We supply parts to builders of radio-controlled helicopters, aircraft and small robots, who fit them into their own frames. They want a slim high-voltage radio-control servo, which turns a horn to the angle that the receiver's pulse asks for. On a helicopter it corrects all through the flight, so its drive must not wear out within a season. It flies in dry weather, in air of 0 to 45 °C, with steady vibration. After a crash, a workshop must be able to change the gears with hand tools.

Frames, horns and receivers already exist and cannot change. We expect to sell 1,500 a year.

| Need | Target or limit |
|---|---|
| Torque at 8.4 V | 2.06 N m peak; 0.6 N m lasting (3 kg on a 20 mm horn) |
| Unloaded speed at 8.4 V | 857 deg/s |
| Travel | 90 deg each way; never past 105 deg, even if the control fails |
| Free play at the horn | 0.5 deg at most |
| Supply | 4.8 to 8.4 V; 5.5 A at most |
| Command | pulse centred on 1,520 µs, up to 333 Hz |
| Width, overall height | 15 mm, 41.5 mm |
| Frame opening | 36.3 x 15.5 mm; under the frame, 6 mm is free beyond it at the lead end |
| Room below the frame's upper face | 27 mm |
| Frame screws | 4.2 mm holes, 42.6 x 7.4 mm apart |
| Output | 25-tooth, 5.9 mm servo spline with M3 horn screw, about 10 mm from the lead end |
| Lead | three-pole plug, 2.54 mm pitch, supply in the middle; 20 N pull |
| Mass | 60 g at most |
| Making cost | 100 US dollars at most |

**Design reasoning**

**What the horn does to the shaft**

1. **Load cases.** On a 20 mm horn, 2.06 N m is 103 N sideways; the lasting 0.6 N m is 30 N. I take the horn's arm at the middle of the spline, pulling whichever way is worst for each bearing.

**A motor and 163 : 1 in 15 mm of width**

2. **Motor.** Brushes would wear under constant correction, so the motor is brushless, with Hall sensors, 15 mm across and 18 mm long. Inside 0.9 mm walls it could be only 13.2 mm. Torque falls roughly with the square of the diameter, which would leave about 1.6 N m at the horn. So the 15.04 mm bore breaks through both long walls. A 4 mm window on each side removes metal that would be thinner than 0.25 mm.

3. **Ratio.** The motor would draw 5.6 A at stall, so the controller limits it to 5 A, or 17 mN m. At an estimated efficiency of 0.75, torque needs at least 2,060 / (17 x 0.75) = 161.6. Speed allows at most 23,600 x 6 / 857 = 165.2. Stages of 9/42, 12/41, 12/41 and 11/33 give 163.4.

4. **Four stages.** Three equal stages need 5.47 each. Even with a 9-tooth pinion at module 0.3, our finest hob, that is a 49-tooth wheel with a 14.7 mm pitch circle, which leaves no wall. With four, the largest wheel is 13.6 mm.

5. **Folded train.** With each gear on its own axle in a row, motor and output would stand 32.35 mm apart and the body would be about 50 mm long. I fold the train over two pins, which brings them to 16.45 mm. The far pin stands in a tower over the motor pinion, and a hat-shaped wheel covers the tower.

6. **Gear steel.** The last mesh carries 2.06 N m / 6.6 mm = 312 N over 4.5 mm of face at module 0.4. With a form factor of 0.24 that is about 720 MPa at the pinion's root. All gears are stainless 420 at 55 HRC. Flank pressure is estimated at 2,170 MPa and must be tested.

7. **Middle pin.** At stall the deck end of the 2 mm pin carries about 177 N. Over 3.55 mm to the gear's edge, that is 177 x 3.55 / 0.785 = 800 MPa, which calls for a pin of 60 HRC. A brass bush in the cover holds its upper end.

**Bearings where no height is left**

8. **Output bearings.** The spline ends 41.4 mm above the base. A lower bearing under the gear would add at least 2.5 mm, so two 4 x 9 x 2.5 bearings sit inside the gear, level with its teeth. A 6 x 10 x 2.5 sits in the cover's boss. With 7.8 mm between them, the upper takes about 205 N of its 220 N static rating, and the pair about 340 of 450 N if both share it evenly. One lower bearing, at 225 N, would not do.

9. **Bearing post.** A spigot milled in one with the aluminium deck would have 340 N x 3.75 mm / 5.7 mm³ = 224 MPa at its root if one bearing takes all the load, and the corner there would raise it past the yield of 276. The post is therefore hardened steel, with an 8.02 mm foot pressed into a deck 5.6 mm thick.

**Knowing the angle, and stopping**

10. **Sensor.** A sensor beside the output would need another mesh, with its own play. The potentiometer lies under the deck on the output axis. Its shaft runs up through the post's 2.2 mm bore, and its split tab springs into a slot in the gear.

11. **Stops.** A lug on the output gear meets flat shoulders in the cover at 95 deg. At stall, 2.06 N m / 5.3 mm = 390 N on 2 mm² gives 195 MPa. Should the 5 A limit fail too, the motor's 19 mN m makes it 220 MPa, still below the alloy's yield of 276.

**A case that carries heat and seats**

12. **Material and process.** The winding loses 1.45² x 1.5 = 3.2 W at the lasting torque, which plastic would hold in. Zinc would turn an estimated 21 g of case into 51 g and break the mass limit. I choose 6061-T6. Three casting dies at perhaps 8,000 dollars each would cost 16 dollars a servo in the first year, and the seats would still need milling, so all three pieces are milled. Six grooves, 0.3 mm deep, add a little surface.

13. **Splits.** The upper seam lies at the tabs' lower face: most of the gear train above, motor and electronics below. Lips with 0.03 mm play a side locate the pieces.

14. **Boards and wires.** The motor ends 2.8 mm above the floor, and its terminals and phase wires use that gap. So two boards, joined by a 7 mm header, are stacked under the potentiometer. Three phase, five Hall and three potentiometer wires have loops, so that the boards can be soldered outside the case. The lead leaves through a flanged rubber grommet.

**Making**

- Case pieces: milled; the cover's seats are cut in one set-up, and so are the deck's post and pin seats.
- Pinions and wheels: turned or parted from bar, hobbed, hardened and left unground, for cost. Both gears of the last three meshes are thinned by 0.02 mm to run free.
- Output gear: metal-injection moulded with spline, lug and slot, then tapped, hobbed, hardened and ground on its bearing seats.
- Post: turned, hardened, ground. Bushes: turned brass. Grommet: moulded NBR.
- Boards: FR4, placed and reflowed. Insulating sheet and foam pads: die-cut.
- Bought: motor, potentiometer, bearings, pins, shims, header, screws, lead with plug.

**Assembly**

1. Press the post into the bare middle case, bushes and upper bearing into the cover, wheels onto pinions, and lower bearings into the output gear.
2. Bond the motor pinion; fit motor and potentiometer from below.
3. Push in the pins by hand; add shims picked for 0.1 mm of float.
4. Grease and drop on the first gear and the hat gear. Lower the third gear and output gear together, since each overlaps the other.
5. Lower the cover; fit the wired boards, grommet and bottom cover; drive four M1.6 screws from below, with thread locker against vibration.

For service, the same four screws free the cover, and all gears but the motor pinion lift off by hand.

**Check against the brief**

| Target | Verdict |
|---|---|
| Peak torque | 17 mN m x 163.4 x 0.75 = 2.08 N m; efficiency to be tested; under 0.742, the current limit must rise, to 5.5 A at most |
| Lasting torque at 45 °C | not shown: hot copper loses more than 3.2 W, so the winding's temperature has to be worked out, then tested |
| Vibration | to be tested |
| Speed | 866 deg/s before the train's drag, a margin of only 1%, which 0.2 mN m of drag at the motor uses up; to be tested, and more drag calls for a faster winding |
| Travel | 90 deg met; the stops at 95 hold the stall torque, but a full-speed hit after a control failure has to be worked out from the rotor's energy, then tested |
| Free play | missed: about 1.1 deg estimated. The teeth alone give 0.52; ground teeth would cut that at a higher cost, but the play in bores, seats and bearings would still miss the target. So before release the last two meshes must be ground and thinned less, both gear pins must also fit closer in gears, deck and bushes, and the output bearings must have less play, yet cover and gears must still lift off by hand; how close has to be worked out, then measured at the horn. None of these changes is in the model yet: it still has the teeth thinned by 0.02 mm and the looser pins and output bearings |
| Supply, command | 5 A limit and pulse handling to be tested with the firmware |
| Width, height | 15 and 41.4 mm by nominal sizes; the motor lies flush with both sides and the height has 0.1 mm to spare, so both are to be measured |
| Frame | met but for the lead: body 35.8 mm long, 24.3 mm below the frame's face, holes as given. The grommet stands out 4.8 mm, which leaves the lead under 1.5 mm to turn in, too tight for 1.25 mm cores. So its nose must be made shorter, which the model doesn't show yet. It must also bend as the servo is tipped through the opening; both to be tested |
| Output | met: standard spline, M3, 9.95 mm from the lead end |
| Lead | plug met; pull to be tested |
| Mass | not shown: I aimed for 47 g; the pieces sum to about 53 g without the lead, inner wires and boards' components, which must be added |
| Gear change | met for the gears that lift off: each wheel with its pinion, the output gear with its lower bearings. Spares need a choice of shims, to set the float again. Missed for the motor pinion, which is bonded and changes with the soldered motor. So from the day of release we sell motor, pinion, potentiometer, boards and lead ready soldered as one spare, which a screwdriver can change; it will cost the owner far more than a gear |
| Drive wear | brushless motor; life of gears and potentiometer to be tested |
| Cost | not costed, which must be done before release; milling without dies and unground teeth serve it, but the cure for the free play will add to it |

Three weak spots remain. The gear's tooth force lies almost level with the upper one of the two lower bearings, which may take more than its 225 N at stall; how the two share it has to be worked out, then tested. With the horn's arm at the spline's end, the upper bearing takes about 234 N, over its rating; a horn shorter than about 18 mm does the same. Horns cannot change, so a stronger bearing must go in; the model still has the weaker one. And the case is unsealed, so rain and fine dust can enter; whether builders need seals against dust is still to be asked.

design.py (build123d, millimetres) builds the pieces and their assembly, and ends with product, the parts list, where each made piece names the folder of its shop programs. Its other words: bodies: what moves as one, the first standing still; joins: how the copies of a body hold; joints: a tree, each at 0 in the pose drawn; stops: copies that meet at the end of a range; couples: gears, screws, belts and cables; cables: drawn only; order: each copy with the way it comes from, and how far; show: about six seconds of the product at work; part_of: the larger machine; yearly: how many are made in a year; spec: the ratings, loads, sizes and flows of such a product; drives: what moves each axis; tools: tool points with their payload; tolerances: datums, sizes and fits that matter, by piece. Part 1 of 2:

FILE: design.py
"""A 15 mm high-voltage brushless servo in a milled aluminium case."""
import math
from collections import namedtuple

from build123d import *


# Case: three pieces stacked on four screws
case_l, case_w, corner_r = 35.8, 15, 1.4
bottom_h, middle_h, cover_h = 6.8, 17.5, 10.7
deck_z = bottom_h + middle_h
screw_x, screw_y = 16.3, 5.9
screw_d, screw_pitch = 1.6, 0.35  # M1.6, the smallest tap
screw_hole_d, screw_tap_d = 1.7, 1.25
screw_l, screw_thread_l, screw_head_d, screw_head_h = 26, 6, 2.4, 1.1
screw_places = [(i * screw_x, j * screw_y) for i in (-1, 1) for j in (-1, 1)]
lead_in = 0.3

# Rooms in the case: end wall x, half width, x + y of the slanted corner, corner radius
Room = namedtuple("Room", "end half corner r")
wide_room = Room(16.9, 6.6, 19.6, 2.1)
narrow_room = Room(16.3, 6.0, 18.75, 2.1)
lip_play, lip_h, lip_chamfer = 0.03, 0.8, 0.25
bay_x = -0.2

# Gear train, 163.4 : 1 in four stages, all gears at 55 HRC
# The last two stages carry 312 and 122 N at stall: 2170 MPa on the flanks, which yield from 2600, and 730 MPa at the roots.
# At the rated torque that is 1170 and 210 MPa. Both gears of a mesh are thinned, within 0.005, so that their unground teeth run free,
# and the first wheel most, since the motor's seat and the middle pin's are cut from opposite sides of the deck.
shift, pressure_angle, backlash, motor_backlash, first_backlash = 0.5, 20, 0.02, 0.008, 0.05
Gear = namedtuple("Gear", "module teeth shift tip_d backlash", defaults=[backlash])
motor_gear = Gear(0.3, 9, shift, 3.5, motor_backlash)
first_gear = Gear(0.3, 42, -shift, 12.9, first_backlash)
fine_pinion = Gear(0.3, 12, shift, 4.45)
fine_wheel = Gear(0.3, 41, -shift, 12.6)
last_pinion = Gear(0.4, 11, shift, 5.5)
output_gear = Gear(0.4, 33, -shift, 13.6)
# On all teeth, pins, shims and bearings; it keeps friction at 0.10 or under, and the train's efficiency at 0.75 or over
GREASE = "0.1 g of synthetic lithium grease with MoS2, NLGI 2"


def centre_distance(a, b):
    return a.module * (a.teeth + b.teeth) / 2


motor_x = -8.5
middle_x = motor_x + centre_distance(motor_gear, first_gear)
far_x = middle_x - centre_distance(fine_pinion, fine_wheel)
output_x = middle_x + centre_distance(last_pinion, output_gear)

# Levels of the gears, from and to, above the deck; the first wheel lies in a well
first_wheel_z, hat_wheel_z, third_wheel_z, output_wheel_z = (-0.7, 0.1), (0.4, 1.5), (6.6, 8.7), (1.8, 6.3)
motor_pinion_z = (-1.7, 0.3)
hat_d, hat_top, hat_room_d, hat_room_top = 7.4, 6.3, 6.4, 4.1
gear_gap, end_float = 0.15, 0.1

# Gear pins: ground, with lengths held to 0.02; they are pushed into the deck by hand, and the cover traps them
# At stall the third gear puts 440 N on the middle pin, which can rock in the play of its seats: 800 MPa of bending
# in steel of 60 HRC, 55 MPa of bearing in the deck and 120 MPa in the bush. The far pin bends with under 450 MPa.
Pin = namedtuple("Pin", "d length bush_d shim_d")
middle_pin, far_pin = Pin(2, 12.7, 3.5, 4.5), Pin(1.5, 9, 3, 2.5)
pin_top, pin_chamfer, seat_play = 10.1, 0.1, 0.02
# Bores are reamed over their pins' size, with room for what pressing closes them: most in the bushes and the thin first pinion
bore_play, thin_bore_play = 0.02, 0.03
bush_z, bush_h, bush_press, bush_chamfer = third_wheel_z[1] + end_float, 1.4, 0.02, 0.15
# The sizes along a pin add up to 0.1 either way; its shim is picked from 0.1 to 0.3 thick to leave the end float
shim_t, shim_play = 0.2, 0.05

# A pinion's teeth are turned down to stubs at one end, which are pressed into its broached wheel and driven by it on their flanks
Stub = namedtuple("Stub", "minor_d major_d")
fine_stub, last_stub, stub_press = Stub(3.2, 3.9), Stub(4.1, 4.9), 0.02
Pinion = namedtuple("Pinion", "gear stub pin play teeth_z stub_z collar_h")
first_pinion = Pinion(fine_pinion, fine_stub, middle_pin, thin_bore_play, (first_wheel_z[1], hat_wheel_z[1]), first_wheel_z, output_wheel_z[0] - hat_wheel_z[1])
second_pinion = Pinion(fine_pinion, fine_stub, far_pin, bore_play, (hat_top, third_wheel_z[1]), (hat_room_top, hat_top), 0)
third_pinion = Pinion(last_pinion, last_stub, middle_pin, bore_play, (output_wheel_z[0], third_wheel_z[0]), third_wheel_z, 0)
collar_d = 3

# Stops: a lug on the output gear meets flat shoulders in the cover, 5 deg past the controller's range
# The motor brakes from full speed in 1.5 deg. Stalled against a shoulder, the lug's flank presses 390 N on 2 mm2: 195 MPa.
travel, stop_angle = 90, 95
lug_w, lug_r, lug_top = 3, 5.85, 9.2
stop_track_r, stop_track_top, stop_corner_r = 6.7, 9.4, 1

# Ball bearings: an MR106 in the boss, and a pair of 618/4s inside the gear, level with its teeth
# Their static ratings are 220 and 2 x 225 N. At stall, with a 20 mm horn's arm at the middle of the spline and pulled the worst way,
# they take 205 and 340 N; at the rated torque 60 and 100 N. Bore, outside, width, inner ring's outside, outer ring's bore:
Bearing = namedtuple("Bearing", "bore d w inner_d outer_d")
upper_bearing, lower_bearing = Bearing(6, 10, 2.5, 7, 8.8), Bearing(4, 9, 2.5, 5.2, 7.5)
upper_bearing_z, lower_bearing_z, lower_seat_h = 9.5, 0.45, 2 * lower_bearing.w
# The outer rings are pressed in; the inner ones slide on, so that cover and gear lift off by hand
ring_relief, ring_chamfer, ring_press, ring_play = 0.15, 0.1, 0.01, 0.01
upper_seat_d, lower_seat_d = upper_bearing.d - ring_press, lower_bearing.d - ring_press
journal_d, spigot_d = upper_bearing.bore - ring_play, lower_bearing.bore - ring_play

# Output shaft: the standard 25T servo spline, 5.9 mm, with an M3 horn screw; it is moulded in metal, with all 25 teeth in one shot
spline_d, spline_root_d, spline_teeth, spline_angle, spline_chamfer = 5.9, 5.1, 25, 60, 0.4
spline_top, spline_end, journal_top = 17.1, 12.4, 12
horn_screw_d, horn_pitch, horn_thread_l, horn_tap_d, horn_drill_l = 3, 0.5, 5, 2.5, 6.5
shoulder_d, shoulder_z, skirt_d = 6.7, (9, upper_bearing_z - end_float), 10.8
# The third wheel runs past a neck of the shaft, which has 100 MPa of shear at stall
neck_d, neck_fillet = 2 * (output_x - middle_x - gear_gap) - fine_wheel.tip_d, 0.25
sensor_slot_l, sensor_slot_w, sensor_slot_h = 2.8, 1.2, 1.5

# Gear cover
tab_l, tab_h, tab_r, tab_tip_r = 48.4, 2.4, 1.2, 0.4
tab_hole_d, tab_hole_x, tab_hole_y, tab_slot_w = 4.2, 21.3, 3.7, 2.4
shoulder_r, cover_chamfer = 3, 1.3
boss_d, boss_h, boss_chamfer, shaft_hole_d = 11.6, 1.9, 0.8, 6.2
gear_room_h, upper_room_h = 6.6, 9
upper_room_w, bearing_mouth_d, bearing_mouth_h = 5, 10.2, stop_track_top
cover_thread_l, cover_drill_l = 3.5, 4.6

# Motor, 15 x 18
motor_d, motor_l, motor_bore_d, deck_t = 15, 18, 15.04, 2.6
motor_cap_h, motor_seam, motor_notch_w, motor_notch_h, motor_notch_angle = 0.6, 0.1, 1.6, 1.3, 17
motor_shaft_d, motor_flat, bond_line, motor_pilot_d, motor_pilot_h = 1.2, 0.5, 0.01, 5, 0.7
magnet_d, magnet_l, air_gap = 7, 12, 0.2
motor_screw_y, motor_thread_l, motor_screw_seat = 4.75, 2.4, 1.4
terminal_x, terminal_size = 3, (2, 9, 1)
motor_top = deck_z - deck_t
small_screw_l, small_head_d, small_head_h, small_counterbore_d = 3, 3.2, 1.3, 3.4  # ISO 7045 M1.6 x 3

# Middle case
window_w = 4
groove_count, groove_pitch, groove_w, groove_depth, groove_margin, groove_cutter_d = 6, 2.6, 1, 0.3, 0.4, 10
groove_z = [(middle_h - groove_w) / 2 + (k - (groove_count - 1) / 2) * groove_pitch for k in range(groove_count)]
groove_start = window_w / 2 + groove_margin + math.sqrt(groove_depth * (groove_cutter_d - groove_depth))
deck_lip_x, deck_lip_room = 11.8, Room(16.05, 5.75, 18.4, 2.1)
well_d, well_z = first_gear.tip_d + 2 * gear_gap, first_wheel_z[0] - shim_t
tower_d, tower_h, pinion_room_d, pinion_room_top = 5.8, hat_room_top - shim_t, 3.8, 0.5
# The deck is thicker over the bay, where it holds the bearing post; the seat is bored with the pins' seats, in one set-up
bay_deck_t, post_seat_d, post_floor_t = 5.6, 8, 0.8
# Each pin's seat: x, mouth and floor. The middle one ends level with the motor's face, on the wall between motor and bay
pin_seats = [(pin, x, mouth, pin_top - pin.length) for pin, x, mouth in ((middle_pin, middle_x, well_z), (far_pin, far_x, tower_h))]
pilot_play, pilot_room = 0.04, 0.2

# Bearing post: hardened and ground; its foot is pressed into the deck, down to the floor of the seat, which anodising tightens by 0.01
post_press, post_top, post_bore_d, post_sink_d = 0.02, lower_bearing_z + lower_seat_h - end_float, 2.2, 4.8
post_foot_d, post_foot_z = post_seat_d + post_press, (post_floor_t - bay_deck_t, well_z - end_float)
# Its shoulder is the abutment of a 618/4; the first wheel drops past it and runs beside a waist
post_d, post_land, post_waist_d = 4.6, 0.15, 2 * (output_x - middle_x) - well_d
# A relief at the spigot's root clears the grinding wheel and the ring's corner
post_relief_d, post_relief_w, post_root_r, post_ramp = 3.8, 0.5, 0.2, 30

# Bottom cover
recess_h, recess_r, recess_round, base_chamfer = 1.2, 1.35, 0.9, 0.25
floor_t, motor_cup_d, motor_well_d, motor_cup_z, bottom_lip_x = 0.9, 15.1, 13, 3.6, 2.5

# Potentiometer
pot_d, pot_h, pot_pilot_d, pot_pilot_h, pot_shaft_d, pot_wiper_d = 8.6, 4, 4.5, 1, 2, 6
pot_lug_x, pot_lug_w, pot_lug_t, pot_thread_l = 6.1, 3.4, 1, 2.6
# Its split tab springs into the output gear's slot, so that the feedback has no lash
pot_tab_t, pot_tab_z, pot_slit_w = 1.24, (4.4, 6.9), 0.45
pot_tag_x, pot_tag_size = 2.5, (0.3, 0.8, 1.5)

# Boards
board_t, power_z, header_h = 0.8, 2, 7
control_z = power_z + board_t + header_h
ledge_z = control_z + board_t
power_x, power_room = -0.7, Room(15.1, 5.8, 18.4, 1)
control_x, control_room = 0, Room(16.7, 6.4, 19.3, 2.1)
header_x, header_pitch, header_pin, header_hole_d, header_tail, header_body = 9.1, 1.27, 0.4, 0.65, 0.6, (3, 6.5, 1)
header_places = [((i - 0.5) * header_pitch, (2 - j) * header_pitch) for j in range(5) for i in range(2)]
phase_x, phase_y, phase_wire_d = 0.7, (-3.8, 0, 3.8), 0.8
hall_x, hall_y, pot_wire_x, pot_wire_y = 1.3, (-2.45, -1.35, 0.85, 1.95, 3.05), 15.2, (-1.4, 0, 1.4)
signal_wire_d, signal_hole_d, loop_r = 0.5, 0.5, 1.75
phase_loop_r = (2.5, 3.35, 4.2)
hall_loop, pot_loop, pot_loop_lean, under_board = (5, 6.1), (2.8, 13.3), 65, power_z - phase_wire_d / 2
lead_x, lead_y, lead_hole_d = 11.6, (-1.8, 0, 1.8), 0.9
sheet_t, sheet_x, sheet_room = 0.1, -6, Room(15.9, 5.7, 18.3, 2.1)
pad_size, pad_r, pad_x = (1.8, 7, 1.5), 0.5, (7.05, 13.5)

# Grommet: sections (width, height) along the lead, from the case's end face
lead_z, core_d = 6.1, 1.25
grommet_collar, grommet_neck, grommet_flange = (6, 3.7), (5.2, 2.8), (6.5, 4.4)
grommet_root, grommet_tip = (5.7, 3.3), (5.2, 2.8)
collar_l, nose_l, neck_l, flange_l, grommet_r = 0.9, 3.9, case_l / 2 - wide_room.end, 1.2, 0.4
# The cores are bonded into the grommet over its whole length. The case squeezes its neck, and its flange lies in a recess
# against the end wall on all four sides, so that a pull on the lead goes into the case
notch_w, notch_h = grommet_neck[0], grommet_neck[1] - 0.3
flange_room_r, flange_room_l, flange_room_h = 1, 4, grommet_flange[1] + 0.2

plug_size, plug_pitch, plug_key, plug_socket, plug_x = (14, 7.9, 2.6), 2.54, 0.8, 0.9, 48

BASE = (Align.CENTER, Align.CENTER, Align.MIN)
HANG = (Align.CENTER, Align.CENTER, Align.MAX)


def polar(r, angle):
    return r * math.cos(angle), r * math.sin(angle)


def span(levels):
    return levels[1] - levels[0]


def flank(gear, tip_d):
    """Radius and half the tooth's angle at five points of the involute, from the base circle out."""
    alpha, pitch_r = math.radians(pressure_angle), gear.module * gear.teeth / 2
    base_r = pitch_r * math.cos(alpha)
    thickness = gear.module * (math.pi / 2 + 2 * gear.shift * math.tan(alpha)) - gear.backlash
    at_base = thickness / (2 * pitch_r) + math.tan(alpha) - alpha
    rolls = [math.sqrt(((tip_d / 2 / base_r) ** 2 - 1) * k / 4) for k in range(5)]
    return [(base_r * math.hypot(1, t), at_base - t + math.atan(t)) for t in rolls]


def root_d(gear):
    return gear.module * (gear.teeth - 2.5 + 2 * gear.shift)


def gear_outline(gear, tip_d=None):
    """Involute teeth with round roots; the first tooth points along +x."""
    tip_d, pitch = tip_d or gear.tip_d, 2 * math.pi / gear.teeth
    side = flank(gear, tip_d)
    rising, falling = [polar(r, -half) for r, half in side], [polar(r, half) for r, half in reversed(side)]
    with BuildLine() as tooth:
        Spline(*rising)
        ThreePointArc(rising[-1], (tip_d / 2, 0), falling[0])
        Spline(*falling)
        ThreePointArc(falling[-1], polar(root_d(gear) / 2, pitch / 2), polar(side[0][0], pitch - side[0][1]))
    with BuildSketch() as outline:
        make_face([edge.rotate(Axis.Z, 360 * k / gear.teeth) for k in range(gear.teeth) for edge in tooth.edges()])
    return outline.sketch


def stub_hole(pinion):
    """The broached hole that takes a pinion's stub teeth."""
    teeth = gear_outline(pinion.gear, pinion.stub.major_d)
    with BuildSketch() as hole:
        add(teeth)
        Circle(pinion.stub.minor_d / 2)
    return hole.sketch


def rounded_plan(length, r):
    with BuildSketch() as plan:
        RectangleRounded(length, case_w, r)
    return plan.sketch


def room_corners(room, start=None, inset=0):
    """A room whose corners are slanted past the screws; with start, it ends square there."""
    end, half, corner = room.end - inset, room.half - inset, room.corner - inset * math.sqrt(2)
    right = [(corner - half, -half), (end, end - corner), (end, corner - end), (corner - half, half)]
    return right + ([(-x, -y) for x, y in right] if start is None else [(start, half), (start, -half)])


def room_outline(room, start=None, inset=0):
    with BuildSketch() as outline:
        Polygon(*room_corners(room, start, inset), align=None)
        fillet(outline.vertices(), room.r - inset)
    return outline.sketch


def deck_lips():
    """Two lips on the deck that enter the gear cover."""
    outer, inner = room_outline(wide_room, inset=lip_play), room_outline(deck_lip_room)
    with BuildSketch() as lips:
        add(outer)
        add(inner, mode=Mode.SUBTRACT)
        Rectangle(2 * deck_lip_x, case_w, mode=Mode.SUBTRACT)
    return lips.sketch


def bottom_lip():
    """The outside of the bottom cover's lip, which enters the middle case's bay."""
    outer = room_outline(wide_room, inset=lip_play)
    with BuildSketch() as lip:
        add(outer)
        with Locations((bottom_lip_x, 0)):
            Rectangle(case_l, case_w, align=(Align.MAX, Align.CENTER), mode=Mode.SUBTRACT)
    return lip.sketch


def bottom_pocket():
    bay = room_outline(narrow_room, motor_x - narrow_room.r)
    with BuildSketch() as pocket:
        add(bay)
        with Locations((motor_x, 0)):
            Circle(motor_well_d / 2)
    return pocket.sketch


def base_outline():
    """The base, drawn in at each corner round a screw's head."""
    with BuildSketch() as base:
        Rectangle(case_l, case_w)
        reach = case_w / 2
        with Locations(*[(x + math.copysign(reach - recess_r, x), y + math.copysign(reach - recess_r, y)) for x, y in screw_places]):
            RectangleRounded(2 * reach, 2 * reach, recess_r, mode=Mode.SUBTRACT)
        fillet([v for v in base.vertices() if abs(v.X) > case_l / 2 - 1e-6 or abs(v.Y) > case_w / 2 - 1e-6], recess_round)
    return base.sketch


def flange_room():
    """The recess for the grommet's flange, in both halves of the end wall."""
    with BuildSketch() as room:
        with Locations((wide_room.end - flange_room_l / 2, 0)):
            RectangleRounded(flange_room_l, grommet_flange[0] + 2 * flange_room_r, flange_room_r)
    return room.sketch


def tab_plan():
    """Both tabs, each with two holes that open to its end between rounded tips."""
    with BuildSketch() as plan:
        RectangleRounded(tab_l, case_w, tab_r)
        with GridLocations(2 * tab_hole_x, 2 * tab_hole_y, 2, 2):
            Circle(tab_hole_d / 2, mode=Mode.SUBTRACT)
        with GridLocations(tab_l, 2 * tab_hole_y, 2, 2):
            Rectangle(tab_l - 2 * tab_hole_x, tab_slot_w, mode=Mode.SUBTRACT)
        fillet([v for v in plan.vertices() if abs(v.X) > tab_l / 2 - 1e-6 and abs(v.Y) < tab_hole_y + tab_hole_d / 2], tab_tip_r)
    return plan.sketch


def groove_outline():
    """One cooling groove round both ends; it runs out on each side of the motor windows."""
    with BuildSketch() as groove:
        Rectangle(case_l + 2, case_w + 2)
        RectangleRounded(case_l - 2 * groove_depth, case_w - 2 * groove_depth, corner_r - groove_depth, mode=Mode.SUBTRACT)
        with Locations((motor_x, 0)):
            Rectangle(2 * groove_start, 2 * case_w, mode=Mode.SUBTRACT)
            with GridLocations(2 * groove_start, case_w - 2 * groove_depth + groove_cutter_d, 2, 2):
                Circle(groove_cutter_d / 2)
    return groove.sketch


def gear_room():
    """The gear cover's main room, eased beside the output gear."""
    room = room_outline(wide_room)
    with BuildSketch() as outline:
        add(room)
        with Locations((output_x, 0)):
            Circle(output_gear.tip_d / 2 + gear_gap)
    return outline.sketch


def upper_room():
    """Room for the third wheel and the pinion that drives it."""
    with BuildSketch() as outline:
        with Locations((middle_x, 0)):
            Circle(fine_wheel.tip_d / 2 + gear_gap)
        with Locations(((middle_x + far_x) / 2, 0)):
            SlotCenterToCenter(middle_x - far_x, upper_room_w)
    return outline.sketch


def stop_track():
    """The room that the lug sweeps; at each end its flank lies flat against a straight side."""
    apex = output_x - lug_w / 2 / math.sin(math.radians(stop_angle))
    dx, dy = polar(case_w, math.radians(stop_angle))
    with BuildSketch() as track:
        with Locations((output_x, 0)):
            Circle(stop_track_r)
        Polygon((apex, 0), (apex + dx, dy), (apex - case_w, 0), (apex + dx, -dy), align=None, mode=Mode.SUBTRACT)
        fillet(track.vertices().group_by(Axis.X)[0], stop_corner_r)
    return track.sketch


def hood_plan():
    """The cover above its tabs, seen from the top: round at the cable end, chamfered at the motor end."""
    with BuildSketch() as plan:
        Rectangle(case_l, case_w)
        fillet(plan.vertices().group_by(Axis.X)[-1], corner_r)
        chamfer(plan.vertices().group_by(Axis.X)[0], cover_chamfer)
    return plan.sketch


def drilled(d, depth):
    """A blind hole with its drill's point, along +z from the origin."""
    with BuildPart() as hole:
        Cylinder(d / 2, depth, align=BASE)
        with Locations((0, 0, depth)):
            Cone(d / 2, 0, d / 2 / math.tan(math.radians(70)), align=BASE)
    return hole.part


def rim(part, z, r):
    """The round edges of radius r at height z."""
    return [e for e in part.edges().filter_by(GeomType.CIRCLE) if abs(e.radius - r) < 1e-4 and abs(e.arc_center.Z - z) < 1e-4]


def make_gear_cover():
    tabs, room, upper, track, tap_hole = tab_plan(), gear_room(), upper_room(), stop_track(), drilled(screw_tap_d, cover_drill_l)
    with BuildPart() as cable_end:
        with BuildSketch(Plane.XY.offset(tab_h)):
            with Locations((-case_l / 2, 0)):
                RectangleRounded(2 * case_l, case_w, corner_r)
        extrude(amount=cover_h - tab_h)
        chamfer(cable_end.edges().group_by(Axis.Z)[-1], cover_chamfer)
    with BuildPart() as cover:
        # Hood, with a chamfer that runs over the shoulder and down the motor end
        with BuildSketch(Plane.XZ) as side:
            with Locations((0, tab_h)):
                Rectangle(case_l, cover_h - tab_h, align=(Align.CENTER, Align.MIN))
            fillet(side.vertices().group_by(Axis.Y)[-1].sort_by(Axis.X)[0], shoulder_r)
        extrude(amount=case_w / 2, both=True)
        chamfer([e for e in cover.edges() if abs(e.center().Y) > 1 and e.center().Z > tab_h + 1 and e.center().X < 1], cover_chamfer)
        add(cable_end.part, mode=Mode.INTERSECT)
        extrude(tabs, amount=tab_h, dir=(0, 0, 1))
        # Output boss
        with Locations((output_x, 0, cover_h)):
            Cylinder(boss_d / 2, boss_h, align=BASE)
        chamfer(cover.edges().group_by(Axis.Z)[-1], boss_chamfer)
        # Rooms for the gears
        extrude(room, amount=gear_room_h, mode=Mode.SUBTRACT)
        extrude(upper, amount=upper_room_h, mode=Mode.SUBTRACT)
        # Bearing seat, with a relief over the inner ring
        seat_top = upper_bearing_z + upper_bearing.w
        with Locations((output_x, 0)):
            Cylinder(bearing_mouth_d / 2, bearing_mouth_h, align=BASE, mode=Mode.SUBTRACT)
            Cylinder(upper_seat_d / 2, seat_top, align=BASE, mode=Mode.SUBTRACT)
            Cylinder(upper_bearing.outer_d / 2, seat_top + ring_relief, align=BASE, mode=Mode.SUBTRACT)
            Cylinder(shaft_hole_d / 2, cover_h + boss_h, align=BASE, mode=Mode.SUBTRACT)
        with Locations((output_x, 0, bearing_mouth_h)):
            Cone(bearing_mouth_d / 2, upper_seat_d / 2, (bearing_mouth_d - upper_seat_d) / 2, align=BASE, mode=Mode.SUBTRACT)
        # Track of the lug, whose ends are the stop shoulders
        extrude(track, amount=stop_track_top, dir=(0, 0, 1), mode=Mode.SUBTRACT)
        # Seats of the pin bushes, and the case screws' threads
        for pin, x, *_ in pin_seats:
            with Locations((x, 0)):
                Cylinder(pin.bush_d / 2, bush_z + bush_h, align=BASE, mode=Mode.SUBTRACT)
        with Locations(*screw_places):
            add(tap_hole, mode=Mode.SUBTRACT)
            Cylinder(screw_d / 2, cover_thread_l, align=BASE, mode=Mode.SUBTRACT)
    return cover.part


def make_middle_case():
    lips, groove, recess = deck_lips(), groove_outline(), flange_room()
    lower_bay, upper_bay = room_outline(wide_room, bay_x), room_outline(narrow_room, bay_x)
    ceiling, bay_ceiling = middle_h - deck_t, middle_h - bay_deck_t
    with BuildPart() as case:
        with BuildSketch():
            RectangleRounded(case_l, case_w, corner_r)
        extrude(amount=middle_h)
        # Cooling grooves
        with BuildSketch(*[Plane.XY.offset(z) for z in groove_z]):
            add(groove)
        extrude(amount=groove_w, mode=Mode.SUBTRACT)
        # Motor bore, open through a window in each side
        with Locations((motor_x, 0)):
            Cylinder(motor_bore_d / 2, ceiling, align=BASE, mode=Mode.SUBTRACT)
            Box(window_w, 2 * case_w, ceiling, align=BASE, mode=Mode.SUBTRACT)
        # Bay for the potentiometer and the boards, with a ledge over the control board
        extrude(lower_bay, amount=ledge_z - bottom_h, mode=Mode.SUBTRACT)
        extrude(upper_bay, amount=bay_ceiling, mode=Mode.SUBTRACT)
        # Notch for the grommet, and the recess for its flange
        with Locations((case_l / 2, 0, lead_z - bottom_h)):
            Box(2 * (neck_l + flange_l), notch_w, notch_h, mode=Mode.SUBTRACT)
        extrude(recess, amount=lead_z + flange_room_h / 2 - bottom_h, mode=Mode.SUBTRACT)
        # Lips, and the tower that carries the far pin over the motor pinion
        extrude(Pos(0, 0, middle_h) * lips, amount=lip_h, dir=(0, 0, 1))
        chamfer(case.edges().group_by(Axis.Z)[-1], lip_chamfer)
        with Locations((far_x, 0, middle_h)):
            Cylinder(tower_d / 2, tower_h, align=BASE)
        # The first wheel's well runs up past the tower, so that the wheel drops in from above
        with Locations((middle_x, 0, middle_h + well_z)):
            Cylinder(well_d / 2, cover_h, align=BASE, mode=Mode.SUBTRACT)
        # Seat of the bearing post, with its lead-in at the level of the well's floor
        with Locations((output_x, 0, middle_h + post_foot_z[0])):
            Cylinder(post_seat_d / 2, bay_deck_t, align=BASE, mode=Mode.SUBTRACT)
        with Locations((output_x, 0, middle_h + well_z)):
            Cylinder(post_seat_d / 2 + lead_in, -well_z, align=BASE, mode=Mode.SUBTRACT)
            Cone(post_seat_d / 2, post_seat_d / 2 + lead_in, lead_in, align=HANG, mode=Mode.SUBTRACT)
        # Motor's pilot, pinion room and screws
        with Locations((motor_x, 0, ceiling)):
            Cylinder((motor_pilot_d + pilot_play) / 2, motor_pilot_h + pilot_room, align=BASE, mode=Mode.SUBTRACT)
            Cylinder(pinion_room_d / 2, deck_t + pinion_room_top, align=BASE, mode=Mode.SUBTRACT)
        with Locations((motor_x, -motor_screw_y, middle_h), (motor_x, motor_screw_y, middle_h)):
            CounterBoreHole(screw_hole_d / 2, small_counterbore_d / 2, motor_screw_seat, deck_t)
        # Potentiometer's pilot, and its screw's thread under a clearance hole for the tap
        with Locations((output_x, 0, bay_ceiling)):
            Cylinder((pot_pilot_d + pilot_play) / 2, pot_pilot_h + pilot_room, align=BASE, mode=Mode.SUBTRACT)
        with Locations((output_x + pot_lug_x, 0, middle_h)):
            Cylinder(screw_d / 2, bay_deck_t, align=HANG, mode=Mode.SUBTRACT)
            Cylinder(screw_hole_d / 2, bay_deck_t - pot_thread_l, align=HANG, mode=Mode.SUBTRACT)
        # Seats of the gear pins
        for pin, x, mouth, floor in pin_seats:
            with Locations((x, 0, middle_h + floor)):
                Cylinder((pin.d + seat_play) / 2, mouth - floor, align=BASE, mode=Mode.SUBTRACT)
            chamfer(rim(case, middle_h + mouth, (pin.d + seat_play) / 2), pin_chamfer)
        with Locations(*screw_places):
            Cylinder(screw_hole_d / 2, middle_h, align=BASE, mode=Mode.SUBTRACT)
    return case.part


def post_level(z):
    """A level above the deck, measured from the underside of the post's foot."""
    return z - post_foot_z[0]


def post_stem():
    """Radius and height along the bearing post, from the top of its foot up to the spigot."""
    foot, shoulder, slope = post_level(post_foot_z[1]), post_level(lower_bearing_z), math.tan(math.radians(post_ramp))
    land, spigot = shoulder - post_land, shoulder + post_relief_w
    return [(post_waist_d / 2, foot), (post_waist_d / 2, land - (post_d - post_waist_d) / 2 / slope), (post_d / 2, land), (post_d / 2, shoulder),
            (post_relief_d / 2, shoulder), (post_relief_d / 2, spigot - (spigot_d - post_relief_d) / 2 / slope), (spigot_d / 2, spigot)]


def make_bearing_post():
    """It carries the lower bearings; the potentiometer's shaft passes through it."""
    stem, top, taper = post_stem(), post_level(post_top), lead_in * math.tan(math.radians(post_ramp))
    roots = (post_waist_d / 2, span(post_foot_z)), (post_relief_d / 2, post_level(lower_bearing_z))
    with BuildPart() as post:
        with BuildSketch(Plane.XZ) as section:
            Polygon((0, 0), (post_foot_d / 2 - taper, 0), (post_foot_d / 2, lead_in), (post_foot_d / 2, span(post_foot_z)), *stem, (spigot_d / 2, top), (0, top), align=None)
            fillet([v for v in section.vertices() if any(math.dist((v.X, v.Y), root) < 1e-6 for root in roots)], post_root_r)
        revolve(axis=Axis.Z)
        chamfer(rim(post, top, spigot_d / 2), lead_in)
        # The countersink clears the potentiometer's pilot and leads its shaft in
        with Locations(Plane.XY.rotated((180, 0, 0))):
            CounterSinkHole(post_bore_d / 2, post_sink_d / 2, counter_sink_angle=90)
    return post.part


def make_bottom_cover():
    base, lip, pocket, recess = base_outline(), bottom_lip(), bottom_pocket(), flange_room()
    with BuildPart() as cover:
        with BuildSketch(Plane.XY.offset(recess_h)):
            RectangleRounded(case_l, case_w, corner_r)
        extrude(amount=bottom_h - recess_h)
        extrude(base, amount=recess_h, dir=(0, 0, 1))
        chamfer(cover.edges().group_by(Axis.Z)[0], base_chamfer)
        # Lip and pocket
        extrude(Pos(0, 0, bottom_h) * lip, amount=lip_h, dir=(0, 0, 1))
        chamfer(cover.edges().group_by(Axis.Z)[-1], lip_chamfer)
        extrude(Pos(0, 0, floor_t) * pocket, amount=bottom_h, dir=(0, 0, 1), mode=Mode.SUBTRACT)
        # Cup round the motor's end, with the foot of each window
        with Locations((motor_x, 0, motor_cup_z)):
            Cylinder(motor_cup_d / 2, bottom_h, align=BASE, mode=Mode.SUBTRACT)
            Box(window_w, 2 * case_w, bottom_h, align=BASE, mode=Mode.SUBTRACT)
        # Notch for the grommet, and the recess for its flange
        with Locations((case_l / 2, 0, lead_z - notch_h / 2)):
            Box(2 * (neck_l + flange_l), notch_w, bottom_h, align=BASE, mode=Mode.SUBTRACT)
        extrude(Pos(0, 0, lead_z - flange_room_h / 2) * recess, amount=bottom_h, mode=Mode.SUBTRACT)
        with Locations(*screw_places):
            Cylinder(screw_hole_d / 2, bottom_h, align=BASE, mode=Mode.SUBTRACT)
    return cover.part


def flatted_bore():
    """The motor pinion's bore, which fits the shaft's flat."""
    with BuildSketch() as section:
        Circle(motor_shaft_d / 2 + bond_line)
        with Locations((motor_flat + bond_line, 0)):
            Rectangle(motor_shaft_d, motor_shaft_d, align=(Align.MIN, Align.CENTER), mode=Mode.SUBTRACT)
    return section.sketch


def make_motor_pinion():
    """It slides onto the shaft's flat, down to the step; retaining compound holds it there."""
    teeth, bore = gear_outline(motor_gear), flatted_bore()
    with BuildPart() as pinion:
        extrude(teeth, amount=span(motor_pinion_z))
        extrude(bore, amount=span(motor_pinion_z), mode=Mode.SUBTRACT)
    return pinion.part


def pinion_foot(pinion):
    """The level of a pinion's lower face, which is its origin."""
    return min(*pinion.teeth_z, *pinion.stub_z)


def pinion_length(pinion):
    return span(pinion.teeth_z) + span(pinion.stub_z) + pinion.collar_h


def pinion_body(pinion):
    teeth = gear_outline(pinion.gear)
    with BuildPart() as body:
        extrude(teeth, amount=span(pinion.teeth_z) + span(pinion.stub_z))
        with BuildSketch(Plane.XY.offset(pinion.stub_z[0] - pinion_foot(pinion))):
            Circle(pinion.gear.tip_d)
            Circle((pinion.stub.major_d + stub_press) / 2, mode=Mode.SUBTRACT)
        extrude(amount=span(pinion.stub_z), mode=Mode.SUBTRACT)
        Cylinder(collar_d / 2, pinion_length(pinion), align=BASE)
        Hole((pinion.pin.d + pinion.play) / 2)
    return body.part


def make_first_pinion():
    return pinion_body(first_pinion)


def make_second_pinion():
    return pinion_body(second_pinion)


def make_third_pinion():
    return pinion_body(third_pinion)


def flat_wheel(gear, pinion):
    teeth, hole = gear_outline(gear), stub_hole(pinion)
    with BuildPart() as wheel:
        extrude(teeth, amount=span(pinion.stub_z))
        extrude(hole, amount=span(pinion.stub_z), mode=Mode.SUBTRACT)
    return wheel.part


def make_first_wheel():
    return flat_wheel(first_gear, first_pinion)


def make_third_wheel():
    return flat_wheel(fine_wheel, third_pinion)


def make_hat_wheel():
    """The second wheel: its hollow crown covers the tower and lifts its pinion to the third wheel."""
    teeth, hole = gear_outline(fine_wheel), stub_hole(second_pinion)
    with BuildPart() as wheel:
        extrude(teeth, amount=span(hat_wheel_z))
        Cylinder(hat_d / 2, hat_top - hat_wheel_z[0], align=BASE)
        chamfer(wheel.edges().group_by(Axis.Z)[-1], lead_in)
        Cylinder(hat_room_d / 2, hat_room_top - hat_wheel_z[0], align=BASE, mode=Mode.SUBTRACT)
        extrude(hole, amount=hat_top, mode=Mode.SUBTRACT)
    return wheel.part


def output_level(z):
    """A level above the deck, measured from the foot of the output gear's skirt."""
    return z - lower_bearing_z


def shaft_profile():
    """Radius and height along the output shaft, from the shoulder's underside up to the spline's end."""
    under, shoulder, journal, top = (output_level(z) for z in (*shoulder_z, journal_top, spline_top))
    return [(shoulder_d / 2, under), (shoulder_d / 2, shoulder), (journal_d / 2, shoulder), (journal_d / 2, journal),
            (spline_d / 2, journal + lead_in), (spline_d / 2, top - spline_chamfer), (spline_d / 2 - spline_chamfer, top)]


def make_output_gear():
    teeth, tap_hole = gear_outline(output_gear), drilled(horn_tap_d, horn_drill_l)
    underside, face, under, top = (output_level(z) for z in (*output_wheel_z, shoulder_z[0], spline_top))
    flare = math.tan(math.radians(spline_angle / 2))
    with BuildPart() as vee:
        with BuildSketch(Plane.XY.offset(output_level(spline_end))):
            Polygon((spline_root_d / 2, 0), (spline_root_d / 2 + 1, -flare), (spline_root_d / 2 + 1, flare), align=None)
        extrude(amount=spline_top - spline_end)
    with BuildPart() as gear:
        with BuildSketch(Plane.XZ) as section:
            Polygon((0, 0), (skirt_d / 2, 0), (skirt_d / 2, face), (neck_d / 2, face), (neck_d / 2, under), *shaft_profile(), (0, top), align=None)
            fillet([v for v in section.vertices() if abs(v.X - neck_d / 2) < 1e-6], neck_fillet)
        revolve(axis=Axis.Z)
        with PolarLocations(0, spline_teeth):
            add(vee.part, mode=Mode.SUBTRACT)
        extrude(Pos(0, 0, underside) * teeth, amount=face - underside)
        # Stop lug, on the side away from the gears
        with BuildSketch(Plane.XY.offset(face)):
            Circle(lug_r)
            Rectangle(2 * lug_r, lug_w, align=(Align.MIN, Align.CENTER), mode=Mode.INTERSECT)
        extrude(amount=output_level(lug_top) - face)
        # Thread for the horn screw
        with Locations(Location((0, 0, top), (180, 0, 0))):
            add(tap_hole, mode=Mode.SUBTRACT)
            Cylinder(horn_screw_d / 2, horn_thread_l, align=BASE, mode=Mode.SUBTRACT)
        chamfer(rim(gear, top, horn_screw_d / 2), ring_chamfer)
        # Seat of the lower bearings, and the slot that turns the potentiometer
        Cylinder(lower_seat_d / 2, lower_seat_h, align=BASE, mode=Mode.SUBTRACT)
        Cylinder(lower_bearing.outer_d / 2, lower_seat_h + ring_relief, align=BASE, mode=Mode.SUBTRACT)
        chamfer(rim(gear, 0, lower_seat_d / 2), lead_in)
        with BuildSketch(Plane.XY.offset(lower_seat_h + ring_relief)):
            SlotOverall(sensor_slot_l, sensor_slot_w)
        extrude(amount=sensor_slot_h, mode=Mode.SUBTRACT)
    return gear.part


def bush_body(pin):
    with BuildPart() as bush:
        Cylinder((pin.bush_d + bush_press) / 2, bush_h, align=BASE)
        chamfer(bush.edges().group_by(Axis.Z)[-1], bush_chamfer)
        Hole((pin.d + thin_bore_play) / 2)
        chamfer(rim(bush, 0, (pin.d + thin_bore_play) / 2), ring_chamfer)
    return bush.part


def make_pin_bush():
    return bush_body(far_pin)


def make_middle_bush():
    return bush_body(middle_pin)


def lead_way():
    """The opening that holds the three cores side by side, on the case's end face."""
    with BuildSketch(Plane.YZ) as way:
        SlotOverall(3 * core_d, core_d)
    return way.sketch


def make_grommet():
    way = lead_way()
    with BuildPart() as grommet:
        for start, length, size in ((-neck_l - flange_l, flange_l, grommet_flange), (-neck_l, neck_l, grommet_neck), (0, collar_l, grommet_collar)):
            with BuildSketch(Plane.YZ.offset(start)):
                RectangleRounded(*size, grommet_r)
            extrude(amount=length)
        for x, size in ((collar_l, grommet_root), (collar_l + nose_l, grommet_tip)):
            with BuildSketch(Plane.YZ.offset(x)):
                RectangleRounded(*size, grommet_r)
        loft()
        fillet(grommet.edges().group_by(Axis.X)[-1], lead_in)
        extrude(way, amount=collar_l + nose_l, both=True, mode=Mode.SUBTRACT)
    return grommet.part


def board_body(outline, holes):
    with BuildPart() as board:
        extrude(outline, amount=board_t)
        with Locations(*[(header_x + x, y) for x, y in header_places]):
            Hole(header_hole_d / 2)
        for x, ys, d in holes:
            with Locations(*[(x, y) for y in ys]):
                Hole(d / 2)
    return board.part


def make_power_board():
    return board_body(room_outline(power_room, power_x), [(lead_x, lead_y, lead_hole_d), (phase_x, phase_y, lead_hole_d)])


def make_control_board():
    return board_body(room_outline(control_room, control_x), [(hall_x, hall_y, signal_hole_d), (pot_wire_x, pot_wire_y, signal_hole_d)])


def make_insulating_sheet():
    outline = room_outline(sheet_room, sheet_x)
    with BuildPart() as sheet:
        extrude(outline, amount=sheet_t)
    return sheet.part


def make_foam_pad():
    """Drawn free; the closed case squeezes it by a third, which holds the boards against their ledge."""
    with BuildPart() as pad:
        with BuildSketch():
            RectangleRounded(*pad_size[:2], pad_r)
        extrude(amount=pad_size[2])
    return pad.part


def make_motor():
    """Can and stator; the origin is the middle of the mounting face."""
    with BuildPart() as motor:
        Cylinder(motor_d / 2, motor_l, align=HANG)
        chamfer(rim(motor, 0, motor_d / 2), lip_chamfer)
        # The end cap's seam and its crimping notches
        with BuildSketch(Plane.XY.offset(motor_cap_h - motor_l)):
            Circle(motor_d)
            Circle(motor_d / 2 - motor_seam, mode=Mode.SUBTRACT)
        extrude(amount=motor_seam, mode=Mode.SUBTRACT)
        with Locations((0, 0, -motor_l)):
            with PolarLocations(motor_d / 2, 2, 90 - motor_notch_angle):
                Box(2 * lead_in, motor_notch_w, motor_notch_h, align=BASE, mode=Mode.SUBTRACT)
        Cylinder(motor_pilot_d / 2, motor_pilot_h, align=BASE)
        chamfer(motor.edges().group_by(Axis.Z)[-1], lead_in)
        with Locations((terminal_x, 0, -motor_l)):
            Box(*terminal_size, align=HANG)
        with Locations((0, 0, -motor_l / 2)):
            Cylinder(magnet_d / 2 + air_gap, magnet_l + air_gap, mode=Mode.SUBTRACT)
        with Locations((0, 0, -motor_l)):
            Cylinder((motor_shaft_d + pilot_play) / 2, 2 * motor_l, align=BASE, mode=Mode.SUBTRACT)
        with Locations((0, -motor_screw_y), (0, motor_screw_y)):
            Cylinder(screw_d / 2, motor_thread_l, align=HANG, mode=Mode.SUBTRACT)
    return motor.part


def make_motor_rotor():
    with BuildPart() as rotor:
        with Locations((0, 0, -motor_l)):
            Cylinder(motor_shaft_d / 2, motor_l + deck_t + motor_pinion_z[1], align=BASE)
        chamfer(rotor.edges().group_by(Axis.Z)[-1], pin_chamfer / 2)
        with Locations((motor_flat + motor_shaft_d / 2, 0, deck_t + motor_pinion_z[0])):
            Box(motor_shaft_d, motor_shaft_d, span(motor_pinion_z), align=BASE, mode=Mode.SUBTRACT)
        with Locations((0, 0, -motor_l / 2)):
            Cylinder(magnet_d / 2, magnet_l)
    return rotor.part


def make_potentiometer():
    """Body, pilot, screw lug and solder tags; the origin is the middle of the mounting face."""
    with BuildPart() as pot:
        Cylinder(pot_d / 2, pot_h, align=HANG)
        Cylinder(pot_pilot_d / 2, pot_pilot_h, align=BASE)
        chamfer(pot.edges().group_by(Axis.Z)[-1], lead_in)
        with BuildSketch():
            with Locations((pot_lug_x / 2, 0)):
                SlotCenterToCenter(pot_lug_x, pot_lug_w)
            with Locations((pot_lug_x, 0)):
                Circle(screw_hole_d / 2, mode=Mode.SUBTRACT)
        extrude(amount=-pot_lug_t)
        with Locations(*[(pot_tag_x, y, -pot_h) for y in pot_wire_y]):
            Box(*pot_tag_size, align=HANG)
        with Locations((0, 0, -pot_h / 2)):
            Cylinder(pot_wiper_d / 2 + air_gap, pot_lug_t + air_gap, mode=Mode.SUBTRACT)
            Cylinder((pot_shaft_d + pilot_play) / 2, pot_h, align=BASE, mode=Mode.SUBTRACT)
    return pot.part


def make_potentiometer_shaft():
    with BuildPart() as shaft:
        with Locations((0, 0, -pot_h / 2)):
            Cylinder(pot_wiper_d / 2, pot_lug_t)
            Cylinder(pot_shaft_d / 2, pot_h / 2 + bay_deck_t + pot_tab_z[1], align=BASE)
        chamfer(shaft.edges().group_by(Axis.Z)[-1], lead_in)
        with Locations((0, 0, bay_deck_t + pot_tab_z[0])):
            with GridLocations(0, pot_tab_t + pot_shaft_d, 1, 2):
                Box(pot_shaft_d, pot_shaft_d, span(pot_tab_z), align=BASE, mode=Mode.SUBTRACT)
            Box(pot_shaft_d, pot_slit_w, span(pot_tab_z), align=BASE, mode=Mode.SUBTRACT)
        chamfer(shaft.edges().filter_by(Axis.X).group_by(Axis.Z)[-1].filter_by(lambda e: abs(e.center().Y) > pot_slit_w), ring_chamfer)
    return shaft.part


def bearing_ring(bore, outside, width):
    with BuildPart() as ring:
        Cylinder(outside / 2, width, align=BASE)
        Hole(bore / 2)
        chamfer(ring.edges().filter_by(GeomType.CIRCLE), ring_chamfer)
    return ring.part


def make_upper_inner_ring():
    return bearing_ring(upper_bearing.bore, upper_bearing.inner_d, upper_bearing.w)


def make_upper_outer_ring():
    return bearing_ring(upper_bearing.outer_d, upper_bearing.d, upper_bearing.w)


def make_lower_inner_ring():
    return bearing_ring(lower_bearing.bore, lower_bearing.inner_d, lower_bearing.w)


def make_lower_outer_ring():
    return bearing_ring(lower_bearing.outer_d, lower_bearing.d, lower_bearing.w)


def pin_body(pin):
    """The origin is the middle of its upper end."""
    with BuildPart() as body:
        Cylinder(pin.d / 2, pin.length, align=HANG)
        chamfer(body.edges().filter_by(GeomType.CIRCLE), pin_chamfer)
    return body.part


def make_middle_pin():
    return pin_body(middle_pin)


def make_far_pin():
    return pin_body(far_pin)


def shim_body(pin):
    with BuildPart() as shim:
        Cylinder(pin.shim_d / 2, shim_t, align=BASE)
        Hole((pin.d + shim_play) / 2)
    return shim.part


def make_middle_shim():
    return shim_body(middle_pin)


def make_far_shim():
    return shim_body(far_pin)


def pan_screw(length, head_d, head_h):
    with BuildPart() as screw:
        Cylinder(head_d / 2, head_h, align=BASE)
        fillet(screw.edges().group_by(Axis.Z)[-1], 0.45 * head_h)
        Cylinder(screw_d / 2, length, align=HANG)
        chamfer(screw.edges().group_by(Axis.Z)[0], screw_pitch / 2)
        with BuildSketch(Plane.XY.offset(head_h)):
            Rectangle(screw_d, screw_pitch)
            Rectangle(screw_pitch, screw_d)
        extrude(amount=-0.7 * head_h, mode=Mode.SUBTRACT)
    return screw.part


def make_case_screw():
    return pan_screw(screw_l, screw_head_d, screw_head_h)


def make_small_screw():
    return pan_screw(small_screw_l, small_head_d, small_head_h)


def make_board_header():
    """The origin lies on the power board's upper face."""
    with BuildPart() as header:
        with Locations((0, 0, 0), (0, 0, header_h - header_body[2])):
            Box(*header_body, align=BASE)
        with Locations(*[(x, y, header_h / 2) for x, y in header_places]):
            Box(header_pin, header_pin, header_h + 2 * (board_t + header_tail))
    return header.part


def make_plug():
    """Two chamfered edges key it; the cores enter at x = 0."""
    length, width, height = plug_size
    with BuildPart() as plug:
        Box(length, width, height, align=(Align.MIN, Align.CENTER, Align.MIN))
        chamfer(plug.edges().filter_by(Axis.X).group_by(Axis.Z)[-1], plug_key)
        with Locations(*[(length, k * plug_pitch, height / 2) for k in (-1, 0, 1)]):
            Box(length, plug_socket, plug_socket, mode=Mode.SUBTRACT)
    return plug.part


def on_deck(x, level, turn=0):
    return Location((x, 0, deck_z + level), (0, 0, turn))

if __name__ == "__main__":
    case_screw, small_screw, foam_pad = make_case_screw(), make_small_screw(), make_foam_pad()
    lower_inner_ring, lower_outer_ring = make_lower_inner_ring(), make_lower_outer_ring()
    assembly = Compound(children=[
        Location((0, 0, bottom_h)) * make_middle_case(),  # Middle case-1
        Location((0, 0, deck_z)) * make_gear_cover(),  # Gear cover-1
        Location((0, 0, 0)) * make_bottom_cover(),  # Bottom cover-1
        *[Location((x, y, recess_h), (180, 0, 0)) * case_screw for x, y in screw_places],  # Case screw
        on_deck(motor_x, -deck_t) * make_motor(),  # Motor-1
        on_deck(motor_x, -deck_t, 180) * make_motor_rotor(),  # Motor rotor-1
        on_deck(motor_x, motor_pinion_z[0], 180) * make_motor_pinion(),  # Motor pinion-1
        *[Location((motor_x, y, deck_z - motor_screw_seat)) * small_screw for y in (-motor_screw_y, motor_screw_y)],  # Small screw
        on_deck(middle_x, pin_top) * make_middle_pin(),  # Middle pin-1
        on_deck(far_x, pin_top) * make_far_pin(),  # Far pin-1
        on_deck(middle_x, bush_z) * make_middle_bush(),  # Middle bush-1
        on_deck(far_x, bush_z) * make_pin_bush(),  # Pin bush-1
        on_deck(middle_x, well_z) * make_middle_shim(),  # Middle shim-1
        on_deck(far_x, tower_h) * make_far_shim(),  # Far shim-1
        on_deck(middle_x, first_wheel_z[0]) * make_first_wheel(),  # First wheel-1
        on_deck(middle_x, pinion_foot(first_pinion)) * make_first_pinion(),  # First pinion-1
        on_deck(far_x, hat_wheel_z[0], 180) * make_hat_wheel(),  # Hat wheel-1
        on_deck(far_x, pinion_foot(second_pinion)) * make_second_pinion(),  # Second pinion-1
        on_deck(middle_x, third_wheel_z[0]) * make_third_wheel(),  # Third wheel-1
        on_deck(middle_x, pinion_foot(third_pinion)) * make_third_pinion(),  # Third pinion-1
        on_deck(output_x, post_foot_z[0]) * make_bearing_post(),  # Bearing post-1
        on_deck(output_x, lower_bearing_z) * make_output_gear(),  # Output gear-1
        on_deck(output_x, upper_bearing_z) * make_upper_inner_ring(),  # Upper inner ring-1
        on_deck(output_x, upper_bearing_z) * make_upper_outer_ring(),  # Upper outer ring-1
        *[on_deck(output_x, lower_bearing_z + k * lower_bearing.w) * lower_inner_ring for k in (0, 1)],  # Lower inner ring
        *[on_deck(output_x, lower_bearing_z + k * lower_bearing.w) * lower_outer_ring for k in (0, 1)],  # Lower outer ring
        on_deck(output_x, -bay_deck_t) * make_potentiometer(),  # Potentiometer-1
        on_deck(output_x, -bay_deck_t) * make_potentiometer_shaft(),  # Potentiometer shaft-1
        Location((output_x + pot_lug_x, 0, deck_z - bay_deck_t - pot_lug_t), (180, 0, 0)) * small_screw,  # Small screw-3
        Location((0, 0, control_z)) * make_control_board(),  # Control board-1
        Location((header_x, 0, power_z + board_t)) * make_board_header(),  # Board header-1
        Location((0, 0, power_z)) * make_power_board(),  # Power board-1
        Location((0, 0, floor_t)) * make_insulating_sheet(),  # Insulating sheet-1
        *[Location((x, 0, floor_t + sheet_t)) * foam_pad for x in pad_x],  # Foam pad
        Location((case_l / 2, 0, lead_z)) * make_grommet(),  # Grommet-1
        Location((plug_x, 0, 0)) * make_plug(),  # Plug-1
    ])


def wire(d, colour, *points):
    return {"d": d, "finish": colour + " plastic", "through": [["case", list(at), list(way)] for at, way in points]}


def half_turn(x, z, y, way, across):
    """A wire's service loop about x and z: it arrives along way and turns back, moving across."""
    at = lambda along, aside: (x + along * loop_r * way[0], y + (aside + 1) * loop_r * across[1], z + aside * loop_r * across[2])
    return (at(0, -1), way), (at(1, 0), across), (at(0, 1), [-v for v in way])


def phase_loop(r):
    """A phase wire's service loop: it leaves the terminals backward and turns round under the motor."""
    return (((terminal[0] - terminal_size[0], -r, terminal[1]), IN), ((motor_x, -r, terminal[1] - phase_wire_d / 2), IN),
            ((motor_x - r, 0, power_z), (0, 1, 0)), ((motor_x, r, under_board), OUT))


def hinge(name, x, **more):
    return {"name": name, "type": "hinge", "on": "case", "moves": name, "at": [x, 0, deck_z], "axis": [0, 0, 1], **more}


def mesh(follower, driver, pinion, wheel, copies):
    return {"follows": follower, "drive": driver, "ratio": -wheel.teeth / pinion.teeth, "between": copies}


def put(way, distance, *copies):
    return {"put": list(copies), "from": way, "travel": distance}


def made(name, material, finish):
    return {name: {"folder": name.lower().replace(" ", "_"), "material": material, "finish": finish}}


UP, DOWN, OUT, IN = [0, 0, 1], [0, 0, -1], [1, 0, 0], [-1, 0, 0]
CASE_ALLOY, GEAR_STEEL = "aluminium 6061-T6", "stainless steel 420"
MOTOR = "brushless inrunner motor 15 x 18 with Hall sensors and a flatted shaft, 8.4 V, 12 W, 23600 rpm, 19 mN m and 5.6 A at stall"
POT = "servo potentiometer 5k linear, 220 deg, 2 mm shaft with a split tab"
UPPER_BEARING = "open ball bearing MR106 C3, 6 x 10 x 2.5, static rating 220 N, greased"
LOWER_BEARING = "open ball bearing 618/4 C3, 4 x 9 x 2.5, 1/16 inch balls, static rating 225 N, greased"
terminal = (motor_x + terminal_x + terminal_size[0] / 2, motor_top - motor_l - terminal_size[2] / 2)
grommet_ends = (case_l / 2 - neck_l - flange_l, case_l / 2 + collar_l + nose_l)
lead_twist = polar(core_d + 0.05, math.radians(50))
pot_across = (0, *polar(1, math.radians(pot_loop_lean - 90)))
pot_runs = [pot_loop[1] + k * loop_r * pot_across[2] for k in (-1, 1)]

product = {
    "name": "Brushless servo",
    "yearly": 1500,
    "part_of": "radio-controlled model",
    "pieces": {
        **made("Gear cover", CASE_ALLOY, "#121214 anodised aluminium"),
        **made("Middle case", CASE_ALLOY, "#9c1428 anodised aluminium"),
        **made("Bottom cover", CASE_ALLOY, "#121214 anodised aluminium"),
        **made("Motor pinion", GEAR_STEEL, "stainless steel"),
        **made("First wheel", GEAR_STEEL, "stainless steel"),
        **made("First pinion", GEAR_STEEL, "stainless steel"),
        **made("Hat wheel", GEAR_STEEL, "stainless steel"),
        **made("Second pinion", GEAR_STEEL, "stainless steel"),
        **made("Third wheel", GEAR_STEEL, "stainless steel"),
        **made("Third pinion", GEAR_STEEL, "stainless steel"),
        **made("Output gear", GEAR_STEEL, "stainless steel"),
        **made("Bearing post", GEAR_STEEL, "stainless steel"),
        **made("Pin bush", "brass C360", "brass"),
        **made("Middle bush", "brass C360", "brass"),
        **made("Grommet", "rubber NBR", "black rubber"),
        **made("Control board", "FR4", "green plastic"),
        **made("Power board", "FR4", "green plastic"),
        **made("Insulating sheet", "PET", "white plastic"),
        **made("Foam pad", "foam", "dark grey foam"),
        "Motor": {"bought": MOTOR, "material": "steel", "finish": "stainless steel", "grams": 10.5,
                  "threads": [{"male": False, "d": screw_d, "pitch": screw_pitch, "from": [0, y, 0], "to": [0, y, -motor_thread_l]} for y in (-motor_screw_y, motor_screw_y)]},
        "Motor rotor": {"bought": MOTOR, "material": "steel", "finish": "steel", "grams": 3.5},
        "Potentiometer": {"bought": POT, "material": "PBT-GF30", "finish": "black plastic", "grams": 0.6},
        "Potentiometer shaft": {"bought": POT, "material": "brass", "finish": "brass", "grams": 0.3},
        "Upper inner ring": {"bought": UPPER_BEARING, "material": "bearing steel 100Cr6", "finish": "steel", "grams": 0.25},
        "Upper outer ring": {"bought": UPPER_BEARING, "material": "bearing steel 100Cr6", "finish": "steel", "grams": 0.35},
        "Lower inner ring": {"bought": LOWER_BEARING, "material": "bearing steel 100Cr6", "finish": "steel", "grams": 0.2},
        "Lower outer ring": {"bought": LOWER_BEARING, "material": "bearing steel 100Cr6", "finish": "steel", "grams": 0.45},
        **{f"{name} pin": {"bought": f"hardened and ground pin {pin.d} h5 x {pin.length} +-0.02, 60 HRC", "material": "bearing steel 100Cr6", "finish": "steel"}
           for name, pin in (("Middle", middle_pin), ("Far", far_pin))},
        **{f"{name} shim": {"bought": f"hardened shim washer {pin.d} x {pin.shim_d} x {shim_t}", "material": "stainless spring steel 301", "finish": "steel"}
           for name, pin in (("Middle", middle_pin), ("Far", far_pin))},
        "Case screw": {"bought": "miniature pan head screw M1.6 x 26, head 2.4, cross recess, stainless", "material": "stainless steel 304", "finish": "stainless steel",
                       "threads": [{"male": True, "d": screw_d, "pitch": screw_pitch, "from": [0, 0, screw_thread_l - screw_l], "to": [0, 0, -screw_l]}]},
        "Small screw": {"bought": "ISO7045 M1.6x3"},
        "Board header": {"bought": "board stacking pin header 2 x 5, 1.27 mm pitch, 7 mm", "material": "brass", "finish": "black plastic", "grams": 0.2},
        "Plug": {"bought": "JR servo plug, 3 pole, crimped on a 22 AWG lead", "material": "PA6", "finish": "black plastic", "grams": 0.5},
    },
    "bodies": {
        "case": ["Middle case-1"],
        "output": ["Output gear-1", "Upper inner ring-1", "Lower outer ring-1", "Lower outer ring-2", "Potentiometer shaft-1"],
        "third gear": ["Third wheel-1", "Third pinion-1"],
        "second gear": ["Hat wheel-1", "Second pinion-1"],
        "first gear": ["First wheel-1", "First pinion-1"],
        "rotor": ["Motor rotor-1", "Motor pinion-1"],
    },
    "joins": [
        ["Motor pinion-1", "Motor rotor-1", "glue"],
        ["First pinion-1", "First wheel-1", "press"],
        ["Second pinion-1", "Hat wheel-1", "press"],
        ["Third pinion-1", "Third wheel-1", "press"],
        ["Bearing post-1", "Middle case-1", "press"],
        ["Lower outer ring-1", "Output gear-1", "press"],
        ["Lower outer ring-2", "Output gear-1", "press"],
        ["Upper outer ring-1", "Gear cover-1", "press"],
        ["Pin bush-1", "Gear cover-1", "press"],
        ["Middle bush-1", "Gear cover-1", "press"],
        ["Board header-1", "Control board-1", "solder"],
        ["Board header-1", "Power board-1", "solder"],
        # Sheet and pads are self-adhesive
        ["Insulating sheet-1", "Bottom cover-1", "glue"],
        ["Foam pad-1", "Insulating sheet-1", "glue"],
        ["Foam pad-2", "Insulating sheet-1", "glue"],
    ],
    "joints": [
        hinge("output", output_x, range=[-travel, travel]),
        hinge("third gear", middle_x),
        hinge("second gear", far_x),
        hinge("first gear", middle_x),
        hinge("rotor", motor_x),
    ],
    "stops": [{"joint": "output", "at": end, "between": ["Output gear-1", "Gear cover-1"]} for end in (-stop_angle, stop_angle)],
    "couples": [
        mesh("third gear", "output", last_pinion, output_gear, ["Third pinion-1", "Output gear-1"]),
        mesh("second gear", "third gear", fine_pinion, fine_wheel, ["Second pinion-1", "Third wheel-1"]),
        mesh("first gear", "second gear", fine_pinion, fine_wheel, ["First pinion-1", "Hat wheel-1"]),
        mesh("rotor", "first gear", motor_gear, first_gear, ["Motor pinion-1", "First wheel-1"]),
    ],
    # At the current limit of 5 A the motor gives 17 mN m; x 163.4 x 0.75 for the greased train = 2.08 N m.
    # 23600 rpm / 163.4 = 144 rpm, or 60 deg in 0.07 s. The rated torque takes 1.45 A and loses 3.2 W in the winding.
    "drives": [{"joint": "output", "by": ["Motor-1", "Motor rotor-1"], "rated": 0.6, "peak": 2.06, "speed": 857, "brake": False}],
    # The rated torque lifts 3 kg on a 20 mm horn; horns are supplied separately, so the load is put at the spline's end
    "tools": [{"on": "Output gear-1", "at": [output_x, 0, deck_z + spline_top], "payload_kg": 3}],
    # Rails: VBAT 4.8 to 8.4 V, 5 A at stall, from the receiver by the red and brown cores to J1 of the power board;
    #   +3V3, 25 mA, from the control board's regulator, for the controller, the Hall sensors and the potentiometer.
    # Motor: three P/N half bridges on the power board, by three phase wires from J3. Their gates come through the header,
    #   the upper ones from push-pull drivers. All of the bridge's current returns through a 5 milliohm shunt.
    # Hall sensors: five wires to J2 of the control board. Potentiometer: three wires to J3 of the control board.
    # Command pulse: the orange core to J1 of the power board, and through the header to the controller.
    # Protection: the controller's comparator watches the amplified shunt and ends each pulse at 5 A, in a reversal too.
    #   From the same signal it sums the winding's heat, and folds back to 1.45 A after 30 A2 s over that: 1.3 s at stall, 2.8 s at 3.6 A,
    #   or 40 K in the winding's copper. The firmware that sets these is not part of this design
    # It has no brake, fan, fuse or stop button. Its heat leaves by the finned case and the tabs.
    # The inner wires are soldered, as in such servos; each has a loop, so that the boards are wired and programmed outside the case.
    "cables": [
        *[wire(core_d, colour, ((lead_x, y, power_z + board_t), (0.35, 0, 1)), ((grommet_ends[0], k * core_d, lead_z), OUT), ((grommet_ends[1], k * core_d, lead_z), OUT),
               ((grommet_ends[1] + 6, k * lead_twist[0], lead_z + 0.5 + k * lead_twist[1]), OUT), ((plug_x, k * plug_pitch, plug_size[2] / 2), OUT))
          for k, y, colour in zip((-1, 0, 1), lead_y, ("#4a2420", "#c81820", "#d08c20"))],
        *[wire(phase_wire_d, colour, *phase_loop(r), ((phase_x, y, under_board), OUT))
          for r, y, colour in zip(phase_loop_r, phase_y, ("blue", "yellow", "red"))],
        *[wire(signal_wire_d, colour, ((terminal[0], y, terminal[1]), OUT), ((power_x - 1, y, terminal[1]), OUT), ((hall_x + 1, y, hall_loop[1] - loop_r), OUT),
               *half_turn(*hall_loop, y, OUT, UP), ((hall_x + loop_r, y, hall_loop[1] + loop_r), IN), ((hall_x, y, control_z), UP))
          for y, colour in zip(hall_y, ("black", "red", "white", "green", "blue"))],
        *[wire(signal_wire_d, colour, ((output_x + pot_tag_x - pot_tag_size[0] / 2, y, pot_runs[0]), IN),
               *half_turn(*pot_loop, y, IN, pot_across), ((pot_wire_x - loop_r, y, pot_runs[1]), OUT), ((pot_wire_x, y, ledge_z), DOWN))
          for y, colour in zip(pot_wire_y, ("black", "yellow", "red"))],
    ],
